**Hand-over after the visit: six-axis collaborative robot arm**

The customer builds robots and sells them through integrators to small factories. These tend machines, pick parts and drive screws beside people, with no fence. The customer wants a mid-priced arm. Cost matters, but not at the expense of accuracy or sealing. Plan on 1,500 a year.

What the arm must do:
- Carry 6 kg at the tool face, with a reach of 914 mm.
- Return to a taught point within ±0.05 mm.
- Turn at 130°/s or more at the base and shoulder, and 200°/s at the wrist.
- Turn the base and the three wrist axes at least 300° each way.
- Weigh no more than 25 kg, so that one fitter can lift it onto its stand.
- Hold its pose when the supply fails, stop on contact with a person, and suit an assessment to ISO 10218-1.
- Work at IP65 and 0 to 50 °C, with nothing outside that can snag.

What it must fit:
- **Stands:** four M8 bolts and two 8 mm dowels, all on a 132 mm circle. The foot must stay inside a 170 mm circle.
- **Tools:** face to ISO 9409-1-50-4-M6, with an eight-pole M8 socket giving 12 or 24 V at up to 3 A.
- **Cabinet:** the customer's own, which stays. It feeds 48 V, one CAN FD pair, two stop lines and earth through a seven-pole M23 cable. Typical draw is 250 W.

The customer runs a machine shop with hand assembly. Each bench has one fitter, and there is no rig for finding faults in a finished arm. Whatever can go wrong inside a joint has to show before the arm is closed up.

The designer's answer:

**Where the weight sits**

I start with the arm stretched out level. With link lengths of 427 and 390.5 mm and a last offset of 96.5 mm, the reach is 914 mm. The tool face stands another 92 mm out along the last axis, square to that offset, so the worst lever at the shoulder is 817.5 + √(96.5² + 92²) = 951 mm. The load alone asks 6 × 9.81 × 0.951 = 56 Nm. The links roughly double that, to an estimated 110 Nm. The elbow needs about 50 Nm and the first wrist axis about 10.

One drive size for all six joints would be simplest to make. I estimate a shoulder-sized module at 4.4 kg and a wrist-sized one at 1.3. Three big ones at the wrist add 9.3 kg at about 0.85 m, or 78 Nm. The shoulder would then need 188 Nm, against the 140 its gear can give lastingly, and the arm would pass 25 kg. So I take three sizes: Ø118 for base and shoulder, Ø97 for the elbow, Ø76 for the wrist. The elbow shares its shaft, encoders and drive board with the large joints.

The gear must be free of backlash. Even a good planetary with 3 arcmin of play moves the tool by 0.00087 × 914 = 0.8 mm, far outside ±0.05. Strain wave units avoid that, are hollow, and bring a crossed roller bearing that carries the arm's tilting load. I use sizes 25, 20 and 14 at 101:1.

| | Base, shoulder | Elbow | Wrist |
|---|---|---|---|
| Needed, arm level | 110 Nm | 50 Nm | 10 Nm |
| Gear, lasting / peak | 140 / 204 Nm | 64 / 107 Nm | 14 / 36 Nm |
| Motor × 101 × 0.75 | 152 Nm | 76 Nm | 30 Nm |
| Speed | 150°/s | 180°/s | 230°/s |

At 150°/s and 140 Nm the shoulder delivers 367 W, so its motor gives 489 W of its 530. The wrist motors turn at 230 / 6 × 101 = 3,870 rpm.

The upper tube runs 141 mm beside the base axis and the forearm 11 mm. That leaves 130 − 48 − 48 = 34 mm between their skins, so the forearm can fold in beside the upper tube until the wrist, which reaches back across, meets it. A forearm in line with the upper tube would strike it sooner and lose space near the base. But a hand needs 100 mm to stay free (ISO 13854), so the folding elbow can trap one; what guards against that, and what is still missing, is under stopping on contact.

**A drive that can be tried before the arm exists**

Faults must show on the bench, so each joint is a complete drive that runs without its housing. From the output end it stacks output flange, gear, front plate, motor in its casing, brake, encoders and their housing. The metal pieces we make for it are round and have close pilots, so they are turned, mostly in 6061-T6. The output flange is 7075-T6, since the threads in its rim pass the joint's full torque to the next link.

The rotor shaft is 42CrMo4, because press fits, two seal lips and two bearings all act on it. A wave spring loads the large rotor with 200 N, more than the gear's estimated 165 N of thrust at peak torque. A harder knock lifts the rotor 0.2 mm, until the rear bearing's flange meets the casing.

A spring-applied brake acts on the rotor. The shoulder's 2.0 Nm becomes 2.0 × 101 = 202 Nm at the joint before losses, against 110 needed. Either stop line drops it, as does a monitor on the drive board.

A motor encoder alone would not see the gear wind up, so a second scale ring rides on a tube fixed to the output. One read head scans both. With 19 bits, a step at full reach is 2π × 914 / 2¹⁹ = 0.011 mm.

**Joints that turn with wires inside them**

Cables outside would snag, so they run through the hollow shafts: 15 mm bores in the large and elbow joints, 10 mm in the wrists. The typical 250 W at 48 V is 5.2 A. I use 16 AWG and 15 A plugs up to the elbow, which bear 30 A briefly against peaks of 20, then 18 AWG and 8.5 A plugs for the 7.2 A that the wrists and tool draw at their ratings. The leads come finished, and their plugs are too big to thread through a grommet, so slit rubber bushes close round the cores afterwards.

A turn spreads along the loose length between two grips. The last joint has the shortest, 84 mm. A full turn at 2.2 mm radius there takes up (2π × 2.2)² / (2 × 84) = 1.1 mm of slack. That length goes first into a life test.

Each turning seam is closed by an NBR ring with a thin lip that runs on a loose PTFE ring. Closed-cell foam seals the caps and the base cover.

**Links**

The housings and elbow bend are A356 castings, machined at their seats. Each housing is a barrel flowing into a branch, with branch walls of 3.3 to 4 mm, and cutting that from solid would waste most of the metal at 1,500 or more of each a year. The tubes are turned from 6061-T6 tube. The forearm is Ø75 with a 4.5 mm wall. At the elbow's peak of 107 Nm its long wall sees 107,000 / 16,600 = 6.5 MPa. The same moment at the tip, where twelve countersinks cut a 2.8 mm wall, would give 107,000 / 7,600 = 14 MPa, or 42 with a notch factor of 3, against about 97 in fatigue, so strength does not size it. Its flare to Ø96 at the elbow costs a lot of turning.

Radial countersunk screws join the links. Rubber bands 17 mm wide cover those at the tubes, and the housings' skirts and the seam rings cover those at the joints. The price is service: a drive comes out only after its housing has been slid off. Drive boards and their plugs are reached by lifting a cap.

The caps and the light ring are moulded, the small rubber pieces too. The board carriers are laser-cut sheet, and pads and gaskets are die cut.

The foot is Ø150. Its bolts pass through 27 mm of metal into open pockets. A shoulder peak of 204 Nm is worst across a diagonal, where one bolt takes 204 / 0.132 = 1.5 kN, little for an M8. The M23 socket is sunk within the foot.

**Building it**

The drive is built and run, then screwed to the link at its output. Seam ring and slide ring go over it, the housing slides on, and the gear screws go in from the cap's end. Carrier, pad, board, leads and cap follow. From the elbow on, each link is built aside with its drive and then slid into the housing waiting on the arm.

**What is settled and what isn't**

- **6 kg at 914 mm:** met by calculation. The shoulder is the thin spot. Its gear is rated for full life at 87 Nm and 2,000 rpm, so long work stretched out at full load will shorten that life, at 110 Nm and the same speed to (87 / 110)³ = 0.49 of it. The life on the customer's work cycle has to be worked out before release; if it is too short, the shoulder needs a larger gear. A load held about 90 mm beyond the tool face brings the first wrist axis to its lasting limit, so payload must fall with offset.
- **±0.05 mm:** to be tested. The encoder step leaves room for it.
- **Speeds:** met by the drives, 150°/s at base and shoulder, 230°/s at the wrist. Beside people, the limits under stopping on contact may hold them below what is asked.
- **300° each way:** met at base and wrist, with 360° wherever the tool clears the arm; how long the cores stand it is to be tested. No axis has a hard stop, so each drive board limits its joint's travel. It stores the last angle, since both encoder rings read the same after a full turn. The elbow meets the arm itself before a full turn.
- **25 kg:** met, at about 20 kg.
- **Holding without supply:** met by calculation at every joint. Before losses the brakes hold 202 Nm against 110 at the shoulder, 111 against 50 at the elbow and 0.35 × 101 = 35 against 10 at the wrist.
- **Stopping on contact, ISO 10218-1:** not met, since nothing frees a trapped hand after a stop; the rest is to be tested. Contact is inferred from motor current, since there is no torque sensor, and that is less sensitive. So beside people the drives limit speed and push, tightest while the elbow folds. These limits are set from measured impact and clamping forces before any arm is released for such work, and they lengthen the work cycle. After a stop the dropped brake keeps a hand caught: forcing the elbow open takes 1.1 × 101 = 111 Nm before losses, or 111 / 0.39 = 285 N at the wrist, too much to count on. Still to be worked out is a release that one person can reach, that works without supply and that doesn't let the forearm sink onto the hand, with no pole of the cabinet's cable to spare. The model doesn't have one.
- **IP65, 0 to 50 °C:** to be tested.
- **Nothing to snag:** met; only the cabinet's and the tool's own cables are outside.
- **Stand:** met, with a Ø150 foot and the given bolt and dowel circle.
- **Tool face and socket:** met in size and number of poles. A pole bears 1.5 A, so 3 A needs two pairs of poles and loads them fully. Whether they bear it at 50 °C has to be worked out from the maker's derating curve.
- **Cabinet cable:** met, all seven poles used.
- **250 W typical:** to be tested on a real work cycle.
- **Bench testing by one fitter:** met for every drive at light load. Until the housing is on, only two M2.5 screws clamp gear and casing together, so for a run at full torque each bench needs a clamp ring in each size, which isn't in the model yet. It has to be drilled like the housing's ledge and as thick, 6 mm or 4.5 at the wrist, to take the gear screws in its place. The drive boards go in later, so each is tried with its joint before the cap closes.
- **Mid-range price:** not costed. Six gears, motors, brakes and encoders will dominate it, so they have to be priced at 1,500 arms a year before release.

design.py (build123d, millimetres) builds the pieces and their assembly, and ends with product, the parts list, where each made piece names the folder of its shop programs. Its other words: bodies: what moves as one, the first standing still; joins: how the copies of a body hold; joints: a tree, each at 0 in the pose drawn; stops: copies that meet at the end of a range; couples: gears, screws, belts and cables; cables: drawn only; order: each copy with the way it comes from, and how far; show: about six seconds of the product at work; stands: false if it is held, hung or bolted down; mounted: what a wall, door or bench holds; yearly: how many are made in a year; spec: the ratings, loads, sizes and flows of such a product; drives: what moves each axis; tools: tool points with their payload; tolerances: datums, sizes and fits that matter, by piece. Part 1 of 3:

FILE: design.py
"""Six-axis collaborative robot arm: 6 kg payload, 914 mm reach."""

import functools
import math
from dataclasses import dataclass

from build123d import *


# ---------------------------------------------------------------- axes
SHOULDER_HEIGHT, UPPER_ARM, FOREARM = 162.5, 427, 390.5
WRIST_OFFSET, WRIST_HEIGHT, TOOL_REACH = 147.5, 96.5, 92
UPPER_OFFSET, FOREARM_OFFSET = 141, 11  # the tubes' axes, beside J1
POSE = dict(j1=16, j2=-44.5, j3=120, j4=10.5, j5=16, j6=0)  # degrees; j2 and j3 from the upright arm, j4 from square to the forearm
RATIO = 101  # 200 teeth in 202, ring as output

# ---------------------------------------------------------------- screws and fits
PITCH = {2: 0.4, 2.5: 0.45, 3: 0.5, 4: 0.7, 5: 0.8, 6: 1, 8: 1.25}
CLEARANCE = {2: 2.4, 2.5: 2.9, 3: 3.4, 4: 4.5, 5: 5.5, 8: 9}
CAP_HEAD = {2: (3.8, 1.5), 2.5: (4.5, 2), 3: (5.5, 2.5), 4: (7, 3)}  # ISO 4762: head, key
BUTTON_HEAD = {3: (5.7, 1.65, 2), 4: (7.6, 2.2, 2.5)}  # ISO 7380: head, height, key
SUNK_HEAD = {3: (6.72, 2), 4: (8.96, 2.5), 5: (11.2, 3)}  # ISO 10642: head, key
COUNTERBORE = {3: 6.2, 4: 7.8}
WASHER = 0.5
SINK = 0.3  # a countersunk head lies so far under a round skin
REGISTER, SLIP, PILOT_SLIP, COUPLING_SLIP, PRESS, LIGHT_PRESS, SEAL_PRESS = 0.006, 0.02, 0.04, 0.06, 0.015, 0.003, 0.08  # on the radius
LEAD_IN = 0.4

# ---------------------------------------------------------------- what all joints share
SLANT = 20  # of the rim under each cap
BRANCH_STEP = 0.5  # a branch is so much slimmer than its barrel, on the radius
BEAD, BEAD_HEIGHT, BEAD_ROUND = 1.5, 3.5, 1.6
GASKET, GASKET_FITTED, GASKET_WIDTH = 2, 1.35, 3.2  # closed-cell foam
RIB_ANGLES, RIB, RIB_DEPTH, RIB_TAB = (90, 155, 205, 270), 1.2, 1.4, 3.5
SLIDE_RING, SEAM_STRETCH = 0.8, 0.012
LIP, LIP_ROOT, LIP_ROOM, LIP_PRESS = 0.9, 1, 2, 0.5  # the seam ring's lip
BAND, BAND_PRESS, BAND_STRETCH = 17, 0.3, 0.012
SKIRT_RELIEF, BORE_RELIEF = 0.6, 0.3
PILOT, FLANGE_HUB_WALL, SEAT_LIP = 2, 3, 1.5
ROTOR_FLOAT = 0.2  # a shock lifts the rotor so far against its spring, until the rear bearing's flange meets the casing
CLOCK_SCREW, CLOCK_HOLE = 2.5, 5  # their heads set the drive's angle in the housing
# the brake, upward from the motor casing's back
BRAKE_PLATE, BRAKE_DISC, ARMATURE, BRAKE_GAP = 1.6, 2, 2, 0.2
BRAKE_SCREW, BRAKE_ANGLES, BRAKE_POST, COLLAR = 2.5, (60, 180, 300), 4.2, (0.6, 4.8)
# the encoders and their housing, upward from the brake's top
AIR, RING_FLOOR, RING_FACE, HEAD, LID, RING_HUB_TOP = 0.6, 1.3, 2.9, 2.5, 3, 7.5
RING_PILOT, RING_HUB_WALL, HEAD_REGISTER, HEAD_ANGLES = 1.5, 3, 1, (40, 160, 280)
CUP_ANGLES, CARRIER_ANGLES, LEAD_WAY, LEAD_WAY_DEPTH, LEAD_WAY_ROUND = (20, 180), (45, 125, 278), 14, 12, 3.5
# carrier and drive board
PLATE, EAR, PILLAR, STUD, PILLAR_FLATS, PILLAR_THREAD, SPACER, PAD = 3.42, 6.6, 10, 6, 5, 7, 3.5, 4
BOARD, BOARD_HOLE, BOARD_ANGLES, BOARD_NOTCH, PEG, PEG_BACK, PIN, PIN_BACK = 1.6, 12, (72, 148, 248, 307), 7.6, 3, 4.6, 1.9, 13.15
BRANCH_Y, CHORD_SOCKETS, SHAFT_BUS_X, TIE, TIE_HOLE = 15, dict(bus=4.3, brake=-4, encoder=-13.5), 12, (2.5, 1), 3
# the leads, and the bushes that grip them where they enter each cable tube
BUS_WIRE, BRAKE_WIRE, RIBBON, BEND_RATIO = 2, 1, 0.8, 3.4
BUNDLE_R, BUSH, BUSH_RIM, BUSH_SLIT, BUSH_PRESS, MOUTH_ROUND = 2.2, 4, 1, 0.6, 0.25, 1


@dataclass(frozen=True)
class Connector:
    """A keyed socket that lies on a board, and its plug."""

    name: str
    series: str
    size: tuple  # the socket's depth, width and height
    plug: tuple  # how far the plug goes in, how far it stands out, and its width
    pitch: float
    grams: float
    pegged: bool = False
    pins: int = 0  # that are thick, and bent down behind it


LARGE_HARNESS = Connector("Large harness", "AMASS XT30, 2 poles, 15 A lasting, 30 A peak", (9.1, 13.4, 5.2), (5.5, 8, 10.2), 5, 1, pins=2)
LARGE_MOTOR = Connector("Large motor", "AMASS MR30, 3 poles, 15 A lasting, 30 A peak", (9.1, 15.5, 5.4), (5.5, 8, 12.5), 3.5, 1.3, pins=3)
SMALL_HARNESS = Connector("Small harness", "Micro-Fit 3.0, 1 x 2, latched, 8.5 A", (9.9, 9.65, 4.4), (6.5, 7.5, 6.85), 3, 0.5, True)
SMALL_MOTOR = Connector("Small motor", "Micro-Fit 3.0, 1 x 3, latched, 8.5 A", (9.9, 12.65, 4.4), (6.5, 7.5, 9.85), 3, 0.7, True)
BRAKE, BUS, ENCODER = (Connector(name, f"JST GH {poles}, latched, 1 A", (4.05, 3.25 + 1.25 * poles, 4.25), (3.5, 2.2, 1.25 + 1.25 * poles), 1.25, 0.04 * poles)
                       for name, poles in (("Brake", 2), ("Bus", 4), ("Encoder", 6)))
TOOL_LEAD = Connector("Tool lead", "Pico-Lock 8, latched, 2 A", (6.1, 15.75, 2), (4, 2.5, 13.5), 1.5, 0.2)
CONNECTORS = (LARGE_HARNESS, LARGE_MOTOR, SMALL_HARNESS, SMALL_MOTOR, BRAKE, BUS, ENCODER, TOOL_LEAD)


class Size:
    """One size of joint. z runs along its axis from the branch's axis toward the cap, x along the branch."""

    def __init_subclass__(s):
        s.shoulder = s.end - s.seam  # of the link at the joint's output
        s.neck_end = s.shoulder + s.neck
        s.spigot_r = s.gear_r - s.neck_wall
        s.branch_r = s.r - BRANCH_STEP
        s.gear_seat_r, s.bore_r = s.gear_r + COUPLING_SLIP - SLIP, s.gear_r + BORE_RELIEF
        s.ring_top = s.gear_face + s.ring
        s.bearing_top = s.gear_back - s.hat
        s.plate_top = s.gear_back + s.plate
        s.ledge = s.plate_top + s.plate_flange
        s.ledge_top = s.ledge + s.ledge_thick
        s.casing_r = s.stator_r + s.casing_wall
        s.stack_top = s.stack_foot + s.stack
        s.hub_foot = s.back - SEAT_LIP - s.spring_room
        s.rear_bearing = s.hub_foot - s.bearing[2]
        s.casing_floor = s.rear_bearing + s.bearing_flange[1] + ROTOR_FLOAT
        s.back_wall = s.back - s.casing_floor
        s.front_bearing = s.plate_top - s.bearing[2]
        s.journal_r, s.seat_r, s.shaft_r = s.bearing[0] / 2, s.bearing[1] / 2, s.bearing[0] / 2 - 0.5
        s.brake_top = s.back + s.brake_height
        s.hub_top = s.brake_top + AIR
        s.tube_r, s.tube_seat = s.tube_bearing[0] / 2, s.hub_top - RING_PILOT - s.tube_bearing[2]
        s.tube_mouth, s.ring_hub_r = s.hub_end - 1.5, s.tube_r + RING_HUB_WALL
        s.head_foot = s.brake_top + RING_FACE + AIR
        s.carrier = s.head_foot + HEAD + LID
        s.carrier_top = s.carrier + PLATE
        s.board = s.carrier_top + SPACER
        s.cap_seat = s.carrier_top + PILLAR + s.cap_wall
        s.cup_screw_r = s.stator_r - 2.6  # the motor's leads come up on this circle too
        s.drop_r = (s.casing_r + s.bore_r) / 2 + 1.1  # where leads go down between drive and housing
        s.clock_angles = (180 / s.screws, 180 + 540 / s.screws)


class Large(Size):
    """J1 and J2: strain wave gear of size 25."""

    name = kit = "Large"
    r, end, seam, blend, wall, rim = 59, -62, 5, 10, 4, 40
    top, crown, edge, draft, cap_wall = 73, 3, 6, 2, 2.5
    cap_screw_r, cap_angles, recess, boss_wall, notched = 51.5, (45, 135, 225, 315), 6.6, 1.7, True
    neck, neck_wall, screws, out_screws, radial = 14, 5, 12, 16, (5, 12)
    gear_r, ring_r, race_r, spline_r = 55, 42.5, 44, 31.5
    gear_face, ring, gear_back, hat, cam_top = -56, 10, -20, 3, -44
    gear_screw_r, gear_screw, out_screw_r, out_screw, clock_length = 51, (4, 25), 38.5, (4, 25), 16
    plate, plate_flange, ledge_thick, lip = 4, 4, 6, 2
    stator_r, gap_r, stack_foot, stack, winding, casing_wall, back = 42.5, 27, -9, 20, 4.5, 3.3, 25.5
    bearing, seal, nose_seal, shaft_bore, shaft_nose, magnet_seat_r = (25, 37, 7), (32, 4), 32, 19.5, -60.5, 14
    bearing_flange, cam_press = (40, 1.5), 0.02  # of the rear bearing, F6805; on the radius, in the wave generator's H7 bore
    preload, spring_free, spring_room, spring_solid = 200, 4.5, 2, 1.2  # N on the rotor; the gear thrusts back with 165 at its peak
    tube_bearing, tube_bore, hub_end = (17, 26, 5), 15, -69
    brake_r, brake_height, brake_screw_r, brake_screw, hub_r, foot_r, collar_r, flats = 35.5, 15, 32.5, 20, 15, 14.1, 18, 31
    output_ring_r, motor_ring_r, head_r, head_screw_r, cup_screw, carrier_screw = 17, 23, 27.5, 25.4, 30, 35
    board_r, chord, board_screw_r, notch_r, pad = 41, 33, 34, 41.3, (-15, 24, -6, 37)  # pad: left, right, top, radius
    harness, motor_plug, wire, shaft_x, branch_x, tie_x, motor_mouth = LARGE_HARNESS, LARGE_MOTOR, 2.2, -17, 10, 27, (-11, -15)  # 16 AWG
    gear = "strain wave gear unit, size 25, ratio 100, high torque, hollow, with crossed roller bearing (SHG-25-100)"
    motor = "frameless torque motor 85 x 29, 48 V, 2.0 N m at 10 A, 530 W"
    rated, peak, holding = 140, 204, 2.0  # the gear's greatest mean and peak torque, and the brake's at the rotor, in N m
    grams = dict(flexspline=120, ring=185, cam=150, outer=540, inner=420, stator=620, rotor=175, brake=300)


class Medium(Large):
    """J3: strain wave gear of size 20. Shaft, encoders and drive board are those of the large joint."""

    name = "Medium"
    r, end, seam, blend, wall, rim = 48.5, -58, 4, 9, 3.7, 35
    top, crown, cap_screw_r = 74, 2.5, Large.notch_r
    neck, neck_wall, radial = 12, 4, (4, 12)
    gear_r, ring_r, race_r, spline_r, gear_face, ring = 45, 35, 36.5, 25.5, -52.5, 7.5
    gear_screw_r, gear_screw, out_screw_r, out_screw = 42, (3, 25), 31, (3, 20)
    stator_r, gap_r, stack, brake_r, brake_screw_r = 35, 21, 17, 30, 27.3
    gear = "strain wave gear unit, size 20, ratio 100, high torque, hollow, with crossed roller bearing (SHG-20-100)"
    motor = "frameless torque motor 70 x 26, 48 V, 1.0 N m at 6 A, 310 W"
    rated, peak, holding = 64, 107, 1.1
    grams = dict(flexspline=75, ring=100, cam=70, outer=330, inner=280, stator=370, rotor=90, brake=200)


class Small(Size):
    """J4 to J6: strain wave gear of size 14."""

    name = kit = "Small"
    r, end, seam, blend, wall, rim = 38, -41.5, 4, 6, 3.3, 27
    top, crown, edge, draft, cap_wall = 64, 3.5, 10, 1.5, 2
    cap_screw_r, cap_angles, recess, boss_wall, notched = 31, (60, 180, 300), 6.3, 1.3, False
    neck, neck_wall, screws, out_screws, radial = 9.5, 3, 8, 8, (3, 8)
    gear_r, ring_r, race_r, spline_r = 35, 25, 27.5, 18
    gear_face, ring, gear_back, hat, cam_top = -37.5, 6, -14.5, 2.5, -30
    gear_screw_r, gear_screw, out_screw_r, out_screw, clock_length = 32, (3, 20), 22, (3, 16), 12
    plate, plate_flange, ledge_thick, lip = 2.5, 3, 4.5, 1.5
    stator_r, gap_r, stack_foot, stack, winding, casing_wall, back = 25, 15, -6, 13, 3.3, 3.3, 18
    bearing, seal, nose_seal, shaft_bore, shaft_nose, magnet_seat_r = (17, 26, 5), (23, 3), 22, 13, -41, 9.75
    bearing_flange, cam_press = (28, 1.1), PRESS  # F6803
    preload, spring_free, spring_room, spring_solid = 70, 3.3, 1.5, 0.8  # the gear thrusts back with 52
    tube_bearing, tube_bore, hub_end = (12, 18, 4), 10, -48
    brake_r, brake_height, brake_screw_r, brake_screw, hub_r, foot_r, collar_r, flats = 20, 12, 17.8, 16, 10.5, 9.8, 12, 21.4
    output_ring_r, motor_ring_r, head_r, head_screw_r, cup_screw, carrier_screw = 12.3, 16.2, 20.3, 18.6, 25, 30
    board_r, chord, board_screw_r, notch_r, pad = 32, 24.5, 24, cap_screw_r, (-11, 19, -5, 28)
    harness, motor_plug, wire, shaft_x, branch_x, tie_x, motor_mouth = SMALL_HARNESS, SMALL_MOTOR, 1.6, -14.5, 4, 18, (-2, -13.5)  # 18 AWG
    gear = "strain wave gear unit, size 14, ratio 100, high torque, hollow, with crossed roller bearing (SHG-14-100)"
    motor = "frameless torque motor 50 x 20, 48 V, 0.4 N m at 3 A, 150 W"
    rated, peak, holding = 14, 36, 0.35
    grams = dict(flexspline=40, ring=42, cam=26, outer=150, inner=120, stator=115, rotor=30, brake=75)


@dataclass(frozen=True)
class Coupling:
    """A sleeve over a spigot, held by a ring of countersunk radial screws."""

    outer_r: float
    fit_r: float
    length: float
    count: int
    screw: tuple
    bore_r: float = 0  # of a spigot that is part of a casting


def joint_coupling(s):
    return Coupling(s.gear_r, s.spigot_r, s.neck, s.out_screws, s.radial)


UPPER_TOP = Coupling(46.5, 43.25, BAND, 12, (4, 10), 37)
FOREARM_ROOT = Coupling(46.5, 42, 14, 12, (4, 12))
FOREARM_TIP = Coupling(36.3, 33.5, BAND, 12, (3, 8), 28.5)

# ---------------------------------------------------------------- links: from each axis to the shoulder of its branch
LARGE_BRANCH = UPPER_OFFSET + Large.shoulder
ELBOW_BRANCH, WRIST_1_BRANCH = 60, 45
WRIST_2_BRANCH = WRIST_OFFSET - FOREARM_OFFSET + Small.shoulder
WRIST_3_BRANCH = WRIST_HEIGHT + Small.shoulder
BEND_LEG = UPPER_OFFSET - FOREARM_OFFSET + Medium.shoulder  # both legs of the elbow bend
THROAT_ROUND, KNEE_FULLNESS, KNEE_SECTIONS = BEND_LEG - Medium.branch_r, 3.2, 11
NECK_ROOT, WINDOW, CORE_ROUND, CORNER_ROUND = 3.5, 5, 2, 4
UPPER_LENGTH, UPPER_COLLAR = UPPER_ARM - LARGE_BRANCH - ELBOW_BRANCH, 2.5
FOREARM_LENGTH, FOREARM_COLLAR = FOREARM - BEND_LEG - WRIST_1_BRANCH, 6
FLARE_ROUND = 22
UPPER_BORE_R, FOREARM_BORE_R = 43, 33  # as extruded

# ---------------------------------------------------------------- base: 4 x M8 on a circle of 132
FOOT_R, FLARE_FOOT, FLARE_TOP, BASE_ROUND = 75, 26, 57, 45
BASE_HEIGHT = SHOULDER_HEIGHT + Large.shoulder
BOLT_R, BOLT, POCKET_FLOOR, POCKET_R, BASE_CHAMFER = 66, 8, 27, 6.8, 1
WASHER_SEAT, WASHER_SEAT_HEIGHT = 17, 2.2  # an ISO 7089 washer slides in along each pocket's floor
BASE_BORE_R, BASE_GASKET_R, COVER_R, COVER, COVER_SCREW_R = 50.5, 53, 60, 3.04, 55.5
DOWEL, DOWEL_DEPTH, DOWEL_ANGLES = 8, 10, (0, 90)
EARTH_POCKET, EARTH_DEPTH, EARTH_Z = (10, 13, 3), 5, 8
INLET_Z, INLET_FACE, INLET_SPOT, INLET_THREAD, INLET_LENGTH = 22, 60, 36, 20, 11  # M20 x 1.5, sunk within the foot, with room for a socket spanner
INLET_BARREL, INLET_HEIGHT, INLET_FLATS, INLET_POLES = 23, 14, 25, 7  # M23 x 1 for the cabinet's cable

# ---------------------------------------------------------------- tool end, in the frame of J6; face to ISO 9409-1-50-4-M6
LIGHT_FROM, LIGHT_TO, LIGHT_BORE_R, LIGHT_PLAY = -56, -66, 34, 0.1
LIGHT_SEAL_R, LIGHT_SEAL, LIGHT_GROOVE = 36, 1, (1.5, 0.7)
TOOL_SHOULDER, TOOL_CHAMFER, TOOL_SPIGOT_R, TOOL_RECESS_R, TOOL_RECESS = -85.5, 3, 31.5, 15.75, 6.2
TOOL_CIRCLE_R, TOOL_THREAD, TOOL_THREAD_DEPTH, TOOL_DOWEL, TOOL_DOWEL_DEPTH, TOOL_COUNTERSINK = 25, 6, 9, 6, 7, 7
TOOL_WEB, TOOL_WEB_HOLE_R, POST_R, POST_SCREW_R, POSTS, POST_GAP = -50.5, 17, (22.5, 30), 26, 6, 10
TOOL_BOARD_Z, TOOL_ROOM_R, TOOL_ROOM_FLOOR, TAB_R, TAB, TAB_SCREW_R = -64.5, 20, -82, 33.3, 9, 26.3
SOCKET_Z, SOCKET_FACE, SOCKET_SLOT, SOCKET_PLATE, SOCKET_SCREWS = -74, 33.5, 13, (12, 24, 1.5), 17
SOCKET, SOCKET_HEIGHT, SOCKET_LENGTH = 8, 9.5, 11  # M8, 8 poles
TOOL_HARNESS_SPOT, TOOL_BUS_SPOT, TOOL_LEAD_X = (0, 13.5), (4, -15.5), 9  # the sockets' mouths on the tool board


# ---------------------------------------------------------------- helpers
def section(*points, plane=Plane.XZ):
    """A closed outline through (r, z). A third number chamfers the corner, or rounds it if it is negative."""
    with BuildSketch() as sketch:
        Polygon(*(p[:2] for p in points), align=None)
        for r, z, size in (p for p in points if len(p) == 3):
            corner = sketch.vertices().sort_by_distance((r, z, 0))[0]
            chamfer(corner, size) if size > 0 else fillet(corner, -size)
    return sketch.face().moved(Location(plane))


def ring_section(inner, outer, low, high, edge=0):
    return section(*((r, z, edge) if edge and r else (r, z) for r, z in ((inner, low), (outer, low), (outer, high), (inner, high))))


def polar(r, angle, z=0):
    return Vector(r * math.cos(math.radians(angle)), r * math.sin(math.radians(angle)), z)


def spaced(count, start=0):
    return [start + k * 360 / count for k in range(count)]


def circle_of(r, angles, z, way=1):
    """Places on a bolt circle; their z looks out of the metal, up (1) or down (-1)."""
    return [Location(Plane(polar(r, a, z), polar(1, a), (0, 0, way))) for a in angles]


def spokes(r, angles, z):
    """Places round a cylinder; their z looks outward."""
    return [Location(Plane(polar(r, a, z), (0, 0, 1), polar(1, a))) for a in angles]


ALONG_BRANCH = Location(Plane((0, 0, 0), (0, 1, 0), (1, 0, 0)))
BRANCH_PLANE = Plane((0, 0, 0), (0, 1, 0), (0, 0, -1))  # sections about the branch: (r, x)


@dataclass
class Holes:
    """Holes of one kind. depth is that of the full diameter; tap: the thread and its length."""

    places: list
    d: float
    depth: float
    through: bool = True
    tap: tuple = None
    pitch: float = None
    counterbore: tuple = None
    countersink: float = None
    reamed: bool = False


def clear(places, size, depth, **more):
    return Holes(places, CLEARANCE[size], depth, **more)


def tapped(places, size, length, through=False, pitch=None, **more):
    step = pitch or PITCH[size]
    return Holes(places, round(size - step + 0.001, 2 if size < 4 else 1), length if through else length + 3 * step, through, (size, length), pitch, **more)


def drill(*kinds):
    """Cuts the holes into the part that is being built."""
    for h in (kind for kind in kinds if kind.places):
        steps = [(h.d / 2, h.depth)]
        if h.tap:
            steps = [(h.tap[0] / 2, h.tap[1])] + ([] if h.through else steps)
        if h.counterbore:
            steps.insert(0, (h.counterbore[0] / 2, h.counterbore[1]))
        points, above = [(0, 0.2)], -0.2
        for r, depth in steps:
            points += [(r, -above), (r, -depth)]
            above = depth
        if h.countersink:
            points[1:2] = [(h.countersink / 2 + 0.2, 0.2), (steps[0][0], steps[0][0] - h.countersink / 2)]
        points.append((0, -h.depth - (0 if h.through else 0.3 * h.d)))
        bit = Solid.revolve(section(*points), 360, Axis.Z)
        with Locations(*h.places):
            add(bit, mode=Mode.SUBTRACT)


def coupling_places(c, r, z, frame=Location()):
    return [frame * place for place in spokes(r, spaced(c.count, 180 / c.count), z)]


def sleeve_holes(c, z, frame=Location()):
    return clear(coupling_places(c, c.outer_r, z, frame), c.screw[0], c.outer_r - c.fit_r + 0.3, countersink=SUNK_HEAD[c.screw[0]][0] + 2 * SINK)


def spigot_holes(c, z, bore_r=0, frame=Location()):
    size, length = c.screw
    depth = c.fit_r - bore_r + 0.3 if bore_r else round(length + SINK - (c.outer_r - c.fit_r) + 2 * PITCH[size], 1)
    return tapped(coupling_places(c, c.fit_r, z, frame), size, depth, through=bool(bore_r))


# ---------------------------------------------------------------- housings
def rim_plane(s, lift=0):
    return Plane((0, 0, s.rim + lift), polar(1, 0).rotate(Axis.Y, -SLANT), Vector(0, 0, 1).rotate(Axis.Y, -SLANT))


@functools.cache
def tee(s):
    """Barrel and branch with the blend between them, before their ends are cut."""
    with BuildPart() as part:
        Cylinder(s.r, 4 * s.r, rotation=(0, 0, 180))
        with BuildSketch(Plane.YZ.rotated((90, 0, 0))):
            Circle(s.branch_r)
        extrude(amount=3 * s.r)
        fillet(part.edges().filter_by(GeomType.BSPLINE), s.blend)
    return part.part


def barrel_bore(s):
    """From the seam: skirt, gear seat, ledge, and the room for motor and electronics."""
    skirt, ledge_r, seat = s.gear_r + SKIRT_RELIEF, s.casing_r + 0.4, s.ring_top - 1
    return [(skirt + LEAD_IN, s.end), (skirt, s.end + LEAD_IN), (skirt, seat - skirt + s.gear_seat_r), (s.gear_seat_r, seat), (s.gear_seat_r, s.ledge),
            (ledge_r, s.ledge), (ledge_r, s.ledge_top), (s.bore_r, s.ledge_top), (s.bore_r, s.top)]


def neck_bore(c):
    return c.bore_r or c.fit_r


def neck_length(c):
    return c.length - (0.5 if c.bore_r else 0)  # a spigot stops short, so that the tube seats on the shoulder


def neck_section(c, shoulder, plane=BRANCH_PLANE):
    outer, end = c.fit_r - COUPLING_SLIP if c.bore_r else c.outer_r, shoulder + neck_length(c)
    return section((neck_bore(c), shoulder), (outer, shoulder), (outer, end, LEAD_IN), (neck_bore(c), end, LEAD_IN), plane=plane)


def neck_holes(c, shoulder, frame=ALONG_BRANCH):
    middle = shoulder + c.length / 2
    return spigot_holes(c, middle, c.bore_r, frame) if c.bore_r else sleeve_holes(c, middle, frame)


def branch_room(s, c, shoulder, stock=0, past=0):
    """The cored hollow of the branch. The barrel's wall runs on through it up to a window for the cables."""
    wide, narrow, root = s.branch_r - s.wall, neck_bore(c), shoulder - NECK_ROOT
    with BuildPart() as room:
        revolve(section((0, 0), (wide, 0), (wide, root - 0.75 * (wide - narrow), -CORNER_ROUND), (narrow - stock, root + 0.75 * stock), (narrow - stock, shoulder + past), (0, shoulder + past), plane=BRANCH_PLANE), Axis.X)
        revolve(ring_section(0, s.r - 0.2, s.end, s.ledge_top + WINDOW), Axis.Z, mode=Mode.SUBTRACT)
        fillet(room.edges().filter_by(GeomType.BSPLINE), CORE_ROUND)
    return room.part


def ledge_holes(s):
    return [clear(circle_of(s.gear_screw_r, spaced(s.screws), s.ledge_top), s.gear_screw[0], s.ledge_thick),
            Holes(circle_of(s.gear_screw_r, s.clock_angles, s.ledge_top), CLOCK_HOLE, s.ledge_thick)]


def housing(s, c, shoulder):
    with BuildPart() as part:
        add(tee(s))
        split(bisect_by=Plane.XY.offset(s.end))
        split(bisect_by=rim_plane(s), keep=Keep.BOTTOM)
        split(bisect_by=Plane.YZ.offset(shoulder), keep=Keep.BOTTOM)
        add(branch_room(s, c, shoulder), mode=Mode.SUBTRACT)
        revolve(section((0, s.end), *barrel_bore(s), (0, s.top)), Axis.Z, mode=Mode.SUBTRACT)
        revolve(neck_section(c, shoulder), Axis.X)
        drill(*ledge_holes(s), neck_holes(c, shoulder))
    return part.part


HOUSINGS = {"Shoulder housing": (Large, joint_coupling(Large), LARGE_BRANCH),
            "Elbow housing": (Medium, UPPER_TOP, ELBOW_BRANCH),
            "Wrist 1 housing": (Small, FOREARM_TIP, WRIST_1_BRANCH),
            "Wrist 2 housing": (Small, joint_coupling(Small), WRIST_2_BRANCH),
            "Wrist 3 housing": (Small, joint_coupling(Small), WRIST_3_BRANCH)}


def knee_reach(angle):
    """From the throat's centre to the knee's back, which is a quarter of a superellipse."""
    x, z, _ = polar(1, angle)
    return (BEND_LEG + Medium.branch_r) / (abs(x) ** KNEE_FULLNESS + abs(z) ** KNEE_FULLNESS) ** (1 / KNEE_FULLNESS)


@functools.cache
def knee(inset=0):
    """The bend's skin, or with inset its hollow, from the shoulder on z to that on x. Oval sections fan out from the throat, so that it flows inside and out."""
    throat = Vector(BEND_LEG, 0, BEND_LEG)
    with BuildPart() as part:
        for k in range(KNEE_SECTIONS):
            angle = 90 * k / (KNEE_SECTIONS - 1)
            outward, reach = Vector(-1, 0, 0).rotate(Axis.Y, -angle), round(knee_reach(angle), 3)
            with BuildSketch(Plane(throat + outward * (reach + THROAT_ROUND) / 2, outward, outward.cross(Vector(0, 1, 0)))):
                Ellipse((reach - THROAT_ROUND) / 2 - inset, Medium.branch_r - inset)
        loft()
    return part.part


BEND_ENDS = ((joint_coupling(Medium), BEND_LEG, Location()), (FOREARM_ROOT, BEND_LEG, ALONG_BRANCH))


def bend_room(stock=0, past=1):
    """The cored hollow; it narrows to the bore of each neck."""
    wide = Medium.branch_r
    with BuildPart() as room:
        add(knee(Medium.wall))
        for c, shoulder, frame in BEND_ENDS:
            root, narrow, axis = shoulder - NECK_ROOT, c.fit_r - stock, Axis.Z.located(frame)
            revolve(section((wide, root - (wide - c.fit_r)), (narrow, root + stock), (0, root + stock), (0, shoulder + 1), (wide, shoulder + 1)).moved(frame), axis, mode=Mode.SUBTRACT)
            revolve(ring_section(0, narrow, root + stock, shoulder + past).moved(frame), axis)
    return room.part


def make_elbow_bend():
    with BuildPart() as part:
        add(knee())
        add(bend_room(), mode=Mode.SUBTRACT)
        for c, shoulder, frame in BEND_ENDS:
            revolve(neck_section(c, shoulder, Plane.XZ).moved(frame), Axis.Z.located(frame))
            drill(neck_holes(c, shoulder, frame))
    return part.part


# ---------------------------------------------------------------- caps, rings and bands
def cap_dome(s, inset=0):
    """The cap's skin, or with inset its hollow, before the slanted cut."""
    low = s.rim - s.r * math.tan(math.radians(SLANT))
    radius = lambda z: s.r - inset - (z - low) * math.tan(math.radians(s.draft))
    foot, brow, top = low - 5, s.top - s.crown - inset, s.top - inset
    with BuildPart() as dome:
        with BuildSketch(Plane.XZ) as outline:
            with BuildLine():
                Polyline((0, top), (0, foot), (radius(foot), foot), (radius(brow), brow))
                TangentArc((0, top), (radius(brow), brow), tangent=(1, 0))
            make_face()
            fillet(outline.vertices().sort_by(Axis.X)[-2], s.edge - inset)
        revolve()
    return dome.part


CAP_LIFT = GASKET_FITTED / math.cos(math.radians(SLANT))


def cap_outside(s):
    with BuildPart() as bead:
        Cylinder(s.r + BEAD, 4 * s.r)
        split(bisect_by=rim_plane(s, CAP_LIFT + BEAD_HEIGHT), keep=Keep.BOTTOM)
        fillet(bead.edges().filter_by(GeomType.ELLIPSE), BEAD_ROUND)
    with BuildPart() as part:
        add([cap_dome(s), bead.part])
        split(bisect_by=rim_plane(s, CAP_LIFT))
    return part.part


def screw_wells(s, z, width):
    """Round each cap screw, upward from z: a notch that runs out through the side, or on the wrist caps a round well."""
    with BuildPart() as wells:
        with BuildSketch(Plane.XY.offset(z)):
            with PolarLocations(s.cap_screw_r + 10 * s.notched, len(s.cap_angles), s.cap_angles[0]):
                SlotCenterToCenter(20, width) if s.notched else Circle(width / 2)
        extrude(amount=15, taper=-1)
    return wells.part


def cap_rib(s, angle):
    """A rib up the wall; its foot reaches into the housing and sets the cap on it."""
    outer = s.bore_r - 0.5
    rim = s.rim + CAP_LIFT + polar(outer, angle).X * math.tan(math.radians(SLANT))
    with BuildPart() as rib:
        for low, high, reach in ((rim - RIB_TAB, s.top, outer), (rim + 0.6, s.top, s.r)):
            grow = (low - rim + RIB_TAB) * math.tan(math.radians(0.5))
            with BuildSketch(Plane.XY.offset(low)):
                with Locations(Rot(0, 0, angle) * Pos(outer - RIB_DEPTH - grow, 0)):
                    Rectangle(reach - outer + RIB_DEPTH + grow, RIB + 2 * grow, align=(Align.MIN, Align.CENTER))
            extrude(amount=high - low, taper=-0.5)
    return rib.part


def cap_hollow(s):
    with BuildPart() as hollow:
        add(cap_dome(s, s.cap_wall))
        add(screw_wells(s, s.cap_seat - s.cap_wall, s.recess + 2 * s.boss_wall), mode=Mode.SUBTRACT)
        add([cap_rib(s, angle) for angle in RIB_ANGLES], mode=Mode.SUBTRACT)
    return hollow.part


def cap(s):
    with BuildPart() as tabs:
        add([cap_rib(s, angle) for angle in RIB_ANGLES])
        split(bisect_by=rim_plane(s, CAP_LIFT), keep=Keep.BOTTOM)
    with BuildPart() as part:
        add(cap_outside(s))
        add(cap_hollow(s), mode=Mode.SUBTRACT)
        add(tabs.part)
        add(screw_wells(s, s.cap_seat, s.recess), mode=Mode.SUBTRACT)
        drill(clear(circle_of(s.cap_screw_r, s.cap_angles, s.cap_seat), 3, s.cap_wall))
    return part.part


def gasket_outline(s):
    outer, inner = ((r / math.cos(math.radians(SLANT)), r) for r in (s.bore_r + GASKET_WIDTH, s.bore_r))
    with BuildSketch() as sketch:
        Ellipse(*outer)
        Ellipse(*inner, mode=Mode.SUBTRACT)
    return sketch.face()


def turned(outline, *holes):
    with BuildPart() as part:
        revolve(outline, Axis.Z)
        drill(*holes)
    return part.part


def seam_ring_radii(s):
    stretch = round(s.gear_r * SEAM_STRETCH, 1)
    return s.gear_r - stretch, s.r + 0.3 - stretch


def seam_groove(s):
    """The room under the lip, into which it bends."""
    (bore, r), height = seam_ring_radii(s), s.seam - SLIDE_RING
    floor = height - LIP_ROOM
    return [(r, floor), (bore + LIP_ROOT, floor), (bore + LIP_ROOT, floor + 0.5), (r, height + LIP_PRESS - LIP)]


def seam_ring_section(s):
    """A V-ring, as moulded."""
    (bore, r), groove = seam_ring_radii(s), seam_groove(s)
    tip = groove[-1][1] + LIP
    return section((bore, 0), (r, 0), *groove, (r, tip), (r - LIP, tip), (bore, groove[2][1] + LIP - 0.2))


def slide_ring_section(s):
    return ring_section(s.gear_r + 0.15, s.r - 0.1, 0, SLIDE_RING)


BANDS = {"Large band": (Large.gear_r, Large.branch_r), "Medium band": (UPPER_TOP.outer_r, Medium.branch_r), "Small band": (FOREARM_TIP.outer_r, Small.branch_r)}


def band_section(seat_r, skin_r):
    """As moulded. It is stretched over the screws and pressed between the shoulders, so that it shuts holes and seam."""
    bore, width = round(seat_r * (1 - BAND_STRETCH), 1), BAND + 2 * BAND_PRESS
    return section((bore, 0), (skin_r, 0, -0.5), (skin_r, width, -0.5), (bore, width))


# ---------------------------------------------------------------- tubes
def tube_section(root, tip, flare_r, r, bore_r, collar, length):
    """From the root's shoulder: spigot, land for the band, collar, flare, the long wall, and a sleeve at the tip."""
    spigot, brow, seat = root.fit_r - COUPLING_SLIP, BAND + collar, length - tip.length - 1
    return section((tip.fit_r, seat), (bore_r, seat - 1), (bore_r, 0.5, LEAD_IN), (spigot, 0.5, LEAD_IN), (spigot, root.length), (root.outer_r, root.length), (root.outer_r, BAND),
                   (flare_r, BAND, LEAD_IN), (flare_r, brow, -1.5), (r, brow + flare_r - r, -FLARE_ROUND), (r, length - BAND),
                   (tip.outer_r, length - BAND), (tip.outer_r, length, LEAD_IN), (tip.fit_r, length, LEAD_IN))


def tube_holes(root, tip, flare_r, r, bore_r, collar, length):
    return [spigot_holes(root, root.length / 2, bore_r), sleeve_holes(tip, length - tip.length / 2)]


UPPER_TUBE = (joint_coupling(Large), UPPER_TOP, Large.branch_r, Medium.branch_r, UPPER_BORE_R, UPPER_COLLAR, UPPER_LENGTH)
FOREARM_TUBE = (FOREARM_ROOT, FOREARM_TIP, Medium.branch_r, Small.branch_r, FOREARM_BORE_R, FOREARM_COLLAR, FOREARM_LENGTH)


# ---------------------------------------------------------------- base
def base_section():
    s, top, groove = Large, BASE_HEIGHT + Large.neck, BASE_GASKET_R + 0.1
    return section((BASE_BORE_R, COVER + 0.3 + GASKET_FITTED), (groove, COVER + 0.3 + GASKET_FITTED), (groove, COVER + 0.3), (COVER_R, COVER + 0.3), (COVER_R, 0, LEAD_IN), (FOOT_R, 0, 0.8), (FOOT_R, FLARE_FOOT, -BASE_ROUND),
                   (s.r, FLARE_TOP, -BASE_ROUND), (s.r, BASE_HEIGHT, BASE_CHAMFER), (s.gear_r, BASE_HEIGHT), (s.gear_r, top, LEAD_IN), (s.spigot_r, top, LEAD_IN),
                   (s.spigot_r, BASE_HEIGHT - 3), (BASE_BORE_R, BASE_HEIGHT - 3.5))


INLET_PLACE, EARTH_PLACE = spokes(INLET_FACE, [180], INLET_Z)[0], spokes(FOOT_R - EARTH_DEPTH, [270], EARTH_Z)[0]
BOLT_HOLES = clear(circle_of(BOLT_R, spaced(4, 45), 0, -1), BOLT, POCKET_FLOOR)
DOWEL_HOLES = Holes(circle_of(BOLT_R, DOWEL_ANGLES, 0, -1), DOWEL, DOWEL_DEPTH, through=False, reamed=True)
COVER_THREADS = tapped(circle_of(COVER_SCREW_R, spaced(4, 22.5), COVER + 0.3, -1), 3, 7)
INLET_HOLE = tapped([INLET_PLACE], INLET_THREAD, INLET_FACE - BASE_BORE_R + 1.5, through=True, pitch=1.5)
EARTH_HOLE = tapped([EARTH_PLACE], 4, 8)
BASE_NECK_HOLES = neck_holes(joint_coupling(Large), BASE_HEIGHT, Location())


def make_base():
    with BuildPart() as part:
        revolve(base_section(), Axis.Z)
        with BuildSketch(Plane.XY.offset(POCKET_FLOOR)):  # a square vee round each floor bolt
            with PolarLocations(BOLT_R + (20 - POCKET_R) * math.sqrt(2), 4, 45):
                RectangleRounded(40, 40, POCKET_R, rotation=45)
        extrude(amount=BASE_HEIGHT, mode=Mode.SUBTRACT)
        with BuildSketch(Plane.XY.offset(POCKET_FLOOR)):
            with PolarLocations(BOLT_R + 10, 4, 45):
                SlotCenterToCenter(20, WASHER_SEAT)
        extrude(amount=WASHER_SEAT_HEIGHT, mode=Mode.SUBTRACT)
        with BuildSketch(Plane(INLET_PLACE)):
            Circle(INLET_SPOT / 2)
        extrude(amount=FOOT_R, mode=Mode.SUBTRACT)
        with BuildSketch(Plane(EARTH_PLACE)):
            RectangleRounded(*EARTH_POCKET)
        extrude(amount=FOOT_R, mode=Mode.SUBTRACT)
        drill(BOLT_HOLES, DOWEL_HOLES, COVER_THREADS, INLET_HOLE, EARTH_HOLE, BASE_NECK_HOLES)
    return part.part


COVER_HOLES = clear(circle_of(COVER_SCREW_R, spaced(4, 22.5), 0, -1), 3, COVER, countersink=SUNK_HEAD[3][0])


def cover_outline():
    with BuildSketch() as sketch:
        Circle(COVER_R - 0.3)
    return sketch.face()


def base_gasket_outline():
    with BuildSketch() as sketch:
        Circle(BASE_GASKET_R)
        Circle(BASE_GASKET_R - GASKET_WIDTH, mode=Mode.SUBTRACT)
    return sketch.face()


def flat(outline, thickness, *holes):
    with BuildPart() as part:
        extrude(outline, thickness, dir=(0, 0, 1))
        drill(*holes)
    return part.part


# ---------------------------------------------------------------- the drive's turned pieces
def flange_back(s):
    return s.shoulder + 0.5


def out_screw_seat(s):
    return flange_back(s) + s.out_screw[0] + 0.4


def output_flange_section(s):
    """Spigot for the link, lip on its neck, register for the circular spline, seat for a lip seal, hub for the cable tube."""
    spigot, hub, seal_r, face, room = s.spigot_r - COUPLING_SLIP, s.shaft_r + FLANGE_HUB_WALL, s.nose_seal / 2, s.gear_face, s.shaft_nose - 0.7
    return section((s.tube_r, s.hub_end, LEAD_IN), (hub, s.hub_end, LEAD_IN), (hub, flange_back(s)), (spigot, flange_back(s), LEAD_IN), (spigot, s.neck_end),
                   (s.gear_r - 0.2, s.neck_end), (s.gear_r - 0.2, s.neck_end + s.lip, LEAD_IN), (s.ring_r, s.neck_end + s.lip, LEAD_IN), (s.ring_r, face),
                   (seal_r, face, LEAD_IN), (seal_r, face - s.seal[1]), (s.shaft_r + 1, face - s.seal[1]), (s.shaft_r + 1, room), (s.tube_r, room))


def output_flange_holes(s):
    size, back = s.out_screw[0], flange_back(s)
    return [clear(circle_of(s.out_screw_r, spaced(s.out_screws), back, -1), size, s.gear_face - back, counterbore=(COUNTERBORE[size], out_screw_seat(s) - back)),
            spigot_holes(joint_coupling(s), s.shoulder + s.neck / 2)]


def cable_tube_section(s):
    """It turns with the output, shields the wires from the rotor, and carries the output's encoder ring. Its mouth is rounded for the cores, and its far end slides into a bearing in the brake hub."""
    r, bore, top = s.tube_r, s.tube_bore / 2, s.brake_top + RING_HUB_TOP
    return section((bore, s.tube_mouth, -MOUTH_ROUND), (r + 1, s.tube_mouth), (r + 1, s.hub_end), (r + PRESS, s.hub_end), (r + PRESS, s.shaft_nose - 0.7), (r - REGISTER, s.shaft_nose),
                   (r - REGISTER, top, 0.3), (bore, top, 0.3))


def rear_seal(s):
    return s.front_bearing - SEAT_LIP - s.seal[1]


def front_plate_section(s):
    """Between gear and casing, with a pilot to each; its hub holds the front bearing and a lip seal inside the flexspline."""
    seal_r, hub, nose, r = s.seal[0] / 2, s.seat_r + 2.5, rear_seal(s), s.gear_r - 0.1
    gear_pilot, casing_pilot, seat, under, over = s.race_r - REGISTER, s.stator_r - REGISTER, s.seat_r, s.gear_back - 1.2, s.plate_top + PILOT
    return section((seal_r, nose, LEAD_IN), (hub, nose, LEAD_IN), (hub, under), (gear_pilot, under, 0.3), (gear_pilot, s.gear_back), (r, s.gear_back, 0.3), (r, s.plate_top, 0.3),
                   (casing_pilot, s.plate_top), (casing_pilot, over, LEAD_IN), (s.stator_r - 2, over), (s.stator_r - 2, s.plate_top), (seat, s.plate_top, 0.3),
                   (seat, s.front_bearing), (seal_r - 1, s.front_bearing), (seal_r - 1, nose + s.seal[1]), (seal_r, nose + s.seal[1]))


def stack_holes(s, z, depth):
    return [clear(circle_of(s.gear_screw_r, spaced(s.screws), z, -1), s.gear_screw[0], depth), clear(circle_of(s.gear_screw_r, s.clock_angles, z, -1), CLOCK_SCREW, depth)]


def front_plate_holes(s):
    return stack_holes(s, s.gear_back, s.plate)


def casing_section(s):
    """A cup round the stator. Its back holds the rear bearing and stops its flange, and has a pilot for the encoder housing."""
    r, floor, lip, mouth, pilot = s.gear_r - COUPLING_SLIP, s.casing_floor, s.back - SEAT_LIP, s.seat_r - 2.5, s.stator_r - PILOT_SLIP
    return section((s.stator_r, s.plate_top, LEAD_IN), (r, s.plate_top, 0.3), (r, s.ledge, 0.6), (s.casing_r, s.ledge), (s.casing_r, s.back - PILOT, 0.3), (pilot, s.back - PILOT),
                   (pilot, s.back, LEAD_IN), (mouth, s.back), (mouth, lip), (s.seat_r, lip), (s.seat_r, floor, LEAD_IN), (s.stator_r - 1, floor), (s.stator_r - 1, s.stack_top), (s.stator_r, s.stack_top))


def on_circle(r, y, side=1):
    return Vector(side * math.sqrt(r * r - y * y), y)


def phase_spots(s):
    """Each motor lead has a hole of its own, outside the brake, where nothing turns."""
    return [on_circle(s.cup_screw_r, s.motor_mouth[1] + k * s.motor_plug.pitch, -1) for k in (-1, 0, 1)]


def casing_back_holes(s):
    return [tapped(circle_of(s.brake_screw_r, BRAKE_ANGLES, s.back), BRAKE_SCREW, s.back_wall, through=True),
            tapped(circle_of(s.cup_screw_r, sorted(CUP_ANGLES + CARRIER_ANGLES), s.back), 3, s.back_wall, through=True),
            Holes([Pos(spot.X, spot.Y, s.back) for spot in phase_spots(s)], round(s.wire + 0.4, 1), s.back_wall)]


def casing_holes(s):
    return stack_holes(s, s.plate_top, s.plate_flange) + casing_back_holes(s)


def rotor_shaft_section(s):
    """From its nose: a seal's track that the wave generator slips over, its seat, seal and front bearing, magnets, rear bearing, brake hub."""
    bore, end, seat, front, journal, step = s.shaft_bore / 2, s.tube_seat - 0.5, s.magnet_seat_r, s.plate_top, s.journal_r + LIGHT_PRESS, s.hub_foot - 0.5
    track, cam = s.shaft_r - SLIP, s.shaft_r + s.cam_press
    track_end = max(size.gear_face for size in (Large, Medium, Small) if size.kit == s.kit)  # it takes the seal of every joint that shares the shaft
    return section((bore, s.shaft_nose, 0.3), (track, s.shaft_nose, 0.5), (track, track_end), (cam, track_end + 1), (cam, s.cam_top), (journal, s.cam_top, 0.25), (journal, front), (seat, front),
                   (seat, s.stack_foot - 2), (seat + 1.25, s.stack_foot - 2), (seat + 1.25, s.stack_foot), (seat - SLIP, s.stack_foot), (seat - SLIP, s.rear_bearing, 0.3),
                   (journal, s.rear_bearing), (journal, step, 0.2), (s.shaft_r + PRESS, step), (s.shaft_r + PRESS, end, LEAD_IN), (bore, end, 0.3))


# ---------------------------------------------------------------- brake hub, encoder housing, carrier and drive board
def brake_hub_section(s):
    """It is pressed home against the rear bearing's inner ring. Its head holds the cable tube's bearing and the motor's encoder ring."""
    (low, high), seat = (s.back + z for z in COLLAR), s.tube_bearing[1] / 2 - LIGHT_PRESS
    return section((s.shaft_r, s.hub_foot, 0.3), (s.foot_r, s.hub_foot, 0.2), (s.foot_r, low), (s.collar_r, low, 0.3), (s.collar_r, high, 0.5), (s.hub_r, high), (s.hub_r, s.hub_top, 0.3),
                   (seat, s.hub_top, 0.3), (seat, s.tube_seat), (s.shaft_r, s.tube_seat))


def brake_hub(s):
    with BuildPart() as part:
        revolve(brake_hub_section(s), Axis.Z)
        Box(s.flats, s.flats, 4 * s.hub_top, mode=Mode.INTERSECT)  # four flats drive the brake's disc
    return part.part


def lead_way_angles(s):
    """One way for the motor's leads, one for those of brake and encoders."""
    spots = (phase_spots(s)[1], on_circle(s.drop_r, (CHORD_SOCKETS["brake"] + CHORD_SOCKETS["encoder"]) / 2))
    return [round(math.degrees(math.atan2(spot.Y, spot.X))) % 360 for spot in spots]


def lead_way_floor(s):
    return s.stator_r - 5


def lead_ways(s):
    with BuildSketch() as sketch:
        with Locations(*circle_of(lead_way_floor(s), lead_way_angles(s), 0)):
            RectangleRounded(20, LEAD_WAY, LEAD_WAY_ROUND, align=(Align.MIN, Align.CENTER))
    return sketch.sketch


def encoder_housing_section(s):
    """A cup over brake and encoders. It centres the read head on the casing's pilot, and leads the drive board's heat down into casing and housing."""
    foot, floor, eye, register = s.back - PILOT, s.head_foot + HEAD, s.ring_hub_r + AIR, s.head_r + SLIP
    return section((s.stator_r, foot, LEAD_IN), (s.casing_r, foot, 0.3), (s.casing_r, s.carrier, 0.5), (eye, s.carrier), (eye, floor), (register, floor),
                   (register, floor - HEAD_REGISTER, 0.3), (s.stator_r, floor - HEAD_REGISTER))

def encoder_housing_holes(s):
    return [clear(circle_of(s.cup_screw_r, sorted(CUP_ANGLES + CARRIER_ANGLES), s.carrier), 3, LID + HEAD_REGISTER), tapped(circle_of(s.head_screw_r, HEAD_ANGLES, s.carrier), 2, LID, through=True)]


def encoder_housing(s):
    with BuildPart() as part:
        revolve(encoder_housing_section(s), Axis.Z)
        extrude(lead_ways(s).moved(Pos(0, 0, s.carrier)), -LEAD_WAY_DEPTH, mode=Mode.SUBTRACT)
        drill(*encoder_housing_holes(s))
    return part.part


def carrier_outline(s):
    """It lies on the encoder housing, and holds the drive board, the cable bush and the cap's pillars."""
    with BuildSketch() as sketch:
        Circle(s.casing_r)
        with PolarLocations(s.cap_screw_r - 5, len(s.cap_angles), s.cap_angles[0]):
            SlotCenterToCenter(10, EAR)
        add(lead_ways(s), mode=Mode.SUBTRACT)
        with Locations(*circle_of(s.cup_screw_r, CUP_ANGLES, 0)):  # round the heads of the encoder housing's screws
            Circle(COUNTERBORE[3] / 2, mode=Mode.SUBTRACT)
        Circle(s.tube_bore / 2, mode=Mode.SUBTRACT)
    return sketch.face()


def carrier_holes(s):
    return [clear(circle_of(s.cup_screw_r, CARRIER_ANGLES, PLATE), 3, PLATE, countersink=SUNK_HEAD[3][0]),
            tapped(circle_of(s.cap_screw_r, s.cap_angles, PLATE) + circle_of(s.board_screw_r, BOARD_ANGLES, PLATE), 3, PLATE, through=True)]


def thermal_pad_outline(s):
    """It leads the bridge's heat from the drive board into the carrier; two spacers set its place."""
    left, right, top, r = s.pad
    with BuildSketch() as sketch:
        Circle(r)
        Circle(s.tube_bore / 2 + BUSH_RIM + 1, mode=Mode.SUBTRACT)
        with Locations((right, top)):
            Rectangle(right - left, 2 * r, align=Align.MAX, mode=Mode.INTERSECT)
        with Locations(*circle_of(s.board_screw_r + 5, BOARD_ANGLES[2:], 0)):
            SlotCenterToCenter(10, 6, mode=Mode.SUBTRACT)
    return sketch.faces().sort_by(SortBy.AREA)[-1]


def sockets(s):
    """Each socket of the drive board, with the place of its mouth; its plug comes along that place's x."""
    turn = Rot(0, 0, 180)
    return {"shaft": (s.harness, Pos(s.shaft_x, 0)), "shaft bus": (BUS, Pos(SHAFT_BUS_X, 0) * turn), "branch": (s.harness, Pos(s.branch_x, BRANCH_Y)),
            "motor": (s.motor_plug, Pos(*s.motor_mouth) * turn), **{use: (c, Pos(s.chord - 1, CHORD_SOCKETS[use])) for use, c in (("bus", BUS), ("brake", BRAKE), ("encoder", ENCODER))}}


def drive_board_outline(s):
    x, y = s.motor_mouth
    with BuildSketch() as sketch:
        Circle(s.board_r)
        split(bisect_by=Plane.YZ.offset(s.chord), keep=Keep.BOTTOM)
        with PolarLocations(s.notch_r + 2, len(s.cap_angles), s.cap_angles[0]):  # for the cap's pillars
            SlotCenterToCenter(4, BOARD_NOTCH, mode=Mode.SUBTRACT)
        with Locations((x - s.motor_plug.plug[1] - 3, y)):  # for the motor's leads
            RectangleRounded(s.board_r, 2 * s.motor_plug.pitch + s.wire + 2, 1.5, align=(Align.MAX, Align.CENTER), mode=Mode.SUBTRACT)
        Circle(BOARD_HOLE / 2, mode=Mode.SUBTRACT)
    return sketch.face()


def tie_width(s):
    return s.harness.pitch + s.wire


def peg_holes(mouths):
    return Holes([place * Pos(-PEG_BACK, 0, BOARD) for c, place in mouths if c.pegged], PEG, BOARD)


def drive_board_holes(s):
    tie = [Pos(s.tie_x, BRANCH_Y + side * (tie_width(s) + TIE[1]) / 2, BOARD) for side in (-1, 1)]
    pins = [place * Pos(-PIN_BACK, (k - (c.pins - 1) / 2) * c.pitch, BOARD) for c, place in sockets(s).values() for k in range(c.pins)]
    return [Holes(circle_of(s.board_screw_r, BOARD_ANGLES, BOARD), 3.2, BOARD), Holes(tie, TIE_HOLE, BOARD), peg_holes(sockets(s).values()), Holes(pins, PIN, BOARD)]


def in_bundle(side):
    """Where a core lies beside the others: the bus (0) on x, +48 V (1) and 0 V (-1) to its sides."""
    return polar(BUNDLE_R, 120 * side)


def cable_bush(s, wire):
    """The cores go in through its slits; pressed into its seat, it closes on them and takes their twist and pull."""
    r, rim = s.tube_bore / 2 + BUSH_PRESS, s.tube_bore / 2 + BUSH_RIM
    with BuildPart() as part:
        revolve(section((0, -BUSH), (r, -BUSH, 0.6), (r, 0), (rim, 0), (rim, BUSH_RIM), (0, BUSH_RIM)), Axis.Z)
        with BuildSketch():
            for side in (-1, 0, 1):
                with Locations(Pos(in_bundle(side)) * Rot(0, 0, 120 * side)):
                    Circle((wire if side else BUS_WIRE) / 2)
                    Rectangle(rim, BUSH_SLIT, align=(Align.MIN, Align.CENTER))
        extrude(amount=BUSH, both=True, mode=Mode.SUBTRACT)
    return part.part


# ---------------------------------------------------------------- tool end
POST_FOOT = LIGHT_FROM + 0.5


def tool_body_section():
    s, pilot = Small, LIGHT_FROM - 1.5
    return section((s.spigot_r, s.neck_end, LEAD_IN), (s.gear_r, s.neck_end, LEAD_IN), (s.gear_r, s.shoulder), (s.r, s.shoulder, LEAD_IN), (s.r, LIGHT_FROM, LEAD_IN),
                   (LIGHT_BORE_R - 0.15, LIGHT_FROM), (LIGHT_BORE_R - 0.15, pilot, LEAD_IN), (POST_R[1], pilot, LEAD_IN), (POST_R[1], POST_FOOT),
                   (TOOL_WEB_HOLE_R, POST_FOOT, LEAD_IN), (TOOL_WEB_HOLE_R, TOOL_WEB, LEAD_IN), (s.spigot_r, TOOL_WEB))


TOOL_BODY_HOLES = [clear(circle_of(POST_SCREW_R, spaced(POSTS, 30), TOOL_WEB), 4, TOOL_WEB - POST_FOOT), neck_holes(joint_coupling(Small), Small.shoulder, Location())]


def tool_flange_section():
    face, post = -TOOL_REACH, POST_R[1] - SLIP
    return section((0, face + TOOL_RECESS), (TOOL_RECESS_R, face + TOOL_RECESS), (TOOL_RECESS_R, face, 0.5), (TOOL_SPIGOT_R, face, 0.8), (TOOL_SPIGOT_R, TOOL_SHOULDER),
                   (Small.r, TOOL_SHOULDER, TOOL_CHAMFER), (Small.r, LIGHT_TO, LEAD_IN), (LIGHT_BORE_R - 0.15, LIGHT_TO), (LIGHT_BORE_R - 0.15, TOOL_BOARD_Z, LEAD_IN),
                   (post, TOOL_BOARD_Z), (post, POST_FOOT, LEAD_IN), (POST_R[0], POST_FOOT), (POST_R[0], TOOL_BOARD_Z), (TOOL_ROOM_R, TOOL_BOARD_Z),
                   (TOOL_ROOM_R, TOOL_ROOM_FLOOR), (0, TOOL_ROOM_FLOOR))


SOCKET_PLACE = spokes(SOCKET_FACE, [180], SOCKET_Z)[0]
SOCKET_SCREW_PLACES = [SOCKET_PLACE * Pos(0, side * SOCKET_SCREWS / 2) for side in (-1, 1)]
TOOL_FACE_HOLES = [tapped(circle_of(TOOL_CIRCLE_R, spaced(4, 45), -TOOL_REACH, -1), TOOL_THREAD, TOOL_THREAD_DEPTH, countersink=TOOL_COUNTERSINK),
                   Holes(circle_of(TOOL_CIRCLE_R, [180], -TOOL_REACH, -1), TOOL_DOWEL, TOOL_DOWEL_DEPTH, through=False, countersink=TOOL_COUNTERSINK, reamed=True)]
TOOL_BACK_HOLES = [tapped(circle_of(POST_SCREW_R, spaced(POSTS, 30), POST_FOOT), 4, 8.5), tapped(circle_of(TAB_SCREW_R, spaced(3), TOOL_BOARD_Z), 2.5, 5.5)]
SOCKET_HOLES = [Holes([SOCKET_PLACE], SOCKET + 0.2, SOCKET_FACE - TOOL_ROOM_R + 1), tapped(SOCKET_SCREW_PLACES, 2.5, 5.5)]


def make_tool_flange():
    with BuildPart() as part:
        revolve(tool_flange_section(), Axis.Z)
        with BuildSketch(Plane.XY.offset(TOOL_BOARD_Z)):  # gaps for the board's tabs leave six posts
            with PolarLocations(POST_SCREW_R, POSTS):
                Rectangle(2 * POST_GAP, POST_GAP)
        extrude(amount=POST_FOOT - TOOL_BOARD_Z, mode=Mode.SUBTRACT)
        with BuildSketch(Plane(SOCKET_PLACE)):
            Rectangle(SOCKET_SLOT, 2 * Small.r)
        extrude(amount=Small.r, mode=Mode.SUBTRACT)
        drill(*TOOL_FACE_HOLES, *TOOL_BACK_HOLES, *SOCKET_HOLES)
    return part.part


LIGHT_LENGTH = LIGHT_FROM - LIGHT_TO - 2 * LIGHT_PLAY


def light_ring_section():
    """A groove in each face holds an O-ring."""
    inner, outer, deep, top = LIGHT_SEAL_R - LIGHT_GROOVE[0] / 2, LIGHT_SEAL_R + LIGHT_GROOVE[0] / 2, LIGHT_GROOVE[1], LIGHT_LENGTH
    lean = top * math.tan(math.radians(0.6))
    return section((LIGHT_BORE_R + lean, 0), (inner, 0), (inner, deep), (outer, deep), (outer, 0), (Small.r, 0),
                   (Small.r - lean, top), (outer, top), (outer, top - deep), (inner, top - deep), (inner, top), (LIGHT_BORE_R, top))


def tool_board_outline():
    with BuildSketch() as sketch:
        Circle(POST_R[0] - 0.5)
        with PolarLocations(TAB_R / 2, POSTS):
            Rectangle(TAB_R, TAB)
        Circle(TAB_R, mode=Mode.INTERSECT)
        fillet([v for v in sketch.vertices() if abs(v.Y) > 0.01], 1)
    return sketch.face()


TOOL_SOCKETS = {"harness": (SMALL_HARNESS, Pos(*TOOL_HARNESS_SPOT)), "bus": (BUS, Pos(*TOOL_BUS_SPOT))}
TOOL_LEAD_MOUTH = Pos(TOOL_LEAD_X, 0) * Rot(180, 0, 0)  # under the board
TOOL_BOARD_HOLES = [Holes(circle_of(TAB_SCREW_R, spaced(3), BOARD), 2.7, BOARD), peg_holes(TOOL_SOCKETS.values())]


# ---------------------------------------------------------------- bought units
# Each gear's faces to front plate and output flange are laid in anaerobic flange sealant; with the two lip seals it keeps the grease in
# The gears have their sizes' diameters and bolt circles. Their lengths and cam bores suit the two shafts, and teeth, rollers and the cam's oval aren't drawn
def flexspline(s):
    skin, foot = 0.6, s.gear_face + 1
    return turned(section((s.spline_r - skin, foot), (s.spline_r, foot), (s.spline_r, s.bearing_top + 0.3), (s.race_r, s.bearing_top + 0.3), (s.race_r, s.bearing_top), (s.gear_r - SLIP, s.bearing_top),
                          (s.gear_r - SLIP, s.gear_back), (s.race_r, s.gear_back), (s.race_r, s.bearing_top + 0.3 + skin), (s.spline_r - skin, s.bearing_top + 0.3 + skin)),
                  *stack_holes(s, s.bearing_top, s.hat))


def circular_spline(s):
    return turned(ring_section(s.spline_r + 0.1, s.ring_r - REGISTER, s.gear_face, s.ring_top, 0.3), clear(circle_of(s.out_screw_r, spaced(s.out_screws), s.gear_face, -1), s.out_screw[0], s.ring))


def wave_generator(s):
    r, foot, race = s.spline_r - 0.7, s.gear_face + 1, s.spline_r * 0.76
    return turned(section((s.shaft_r, foot), (race, foot), (race, foot + 1), (r - 1.2, foot + 1), (r - 1.2, foot), (r, foot), (r, s.ring_top), (r - 1.2, s.ring_top), (r - 1.2, s.ring_top - 1),
                          (race, s.ring_top - 1), (race, s.ring_top), (s.shaft_r + 3, s.ring_top), (s.shaft_r + 3, s.cam_top), (s.shaft_r, s.cam_top)))


def roller_row(s, r):
    middle, size = (s.ring_top + s.bearing_top) / 2, s.gear_r / 20
    return [(r, middle - size), (r + size * 0.6, middle), (r, middle + size)]


def outer_race_holes(s):
    return [Holes(circle_of(s.gear_screw_r, angles, s.bearing_top), size, 10, tap=(size, 10)) for angles, size in ((spaced(s.screws), s.gear_screw[0]), (s.clock_angles, CLOCK_SCREW))]
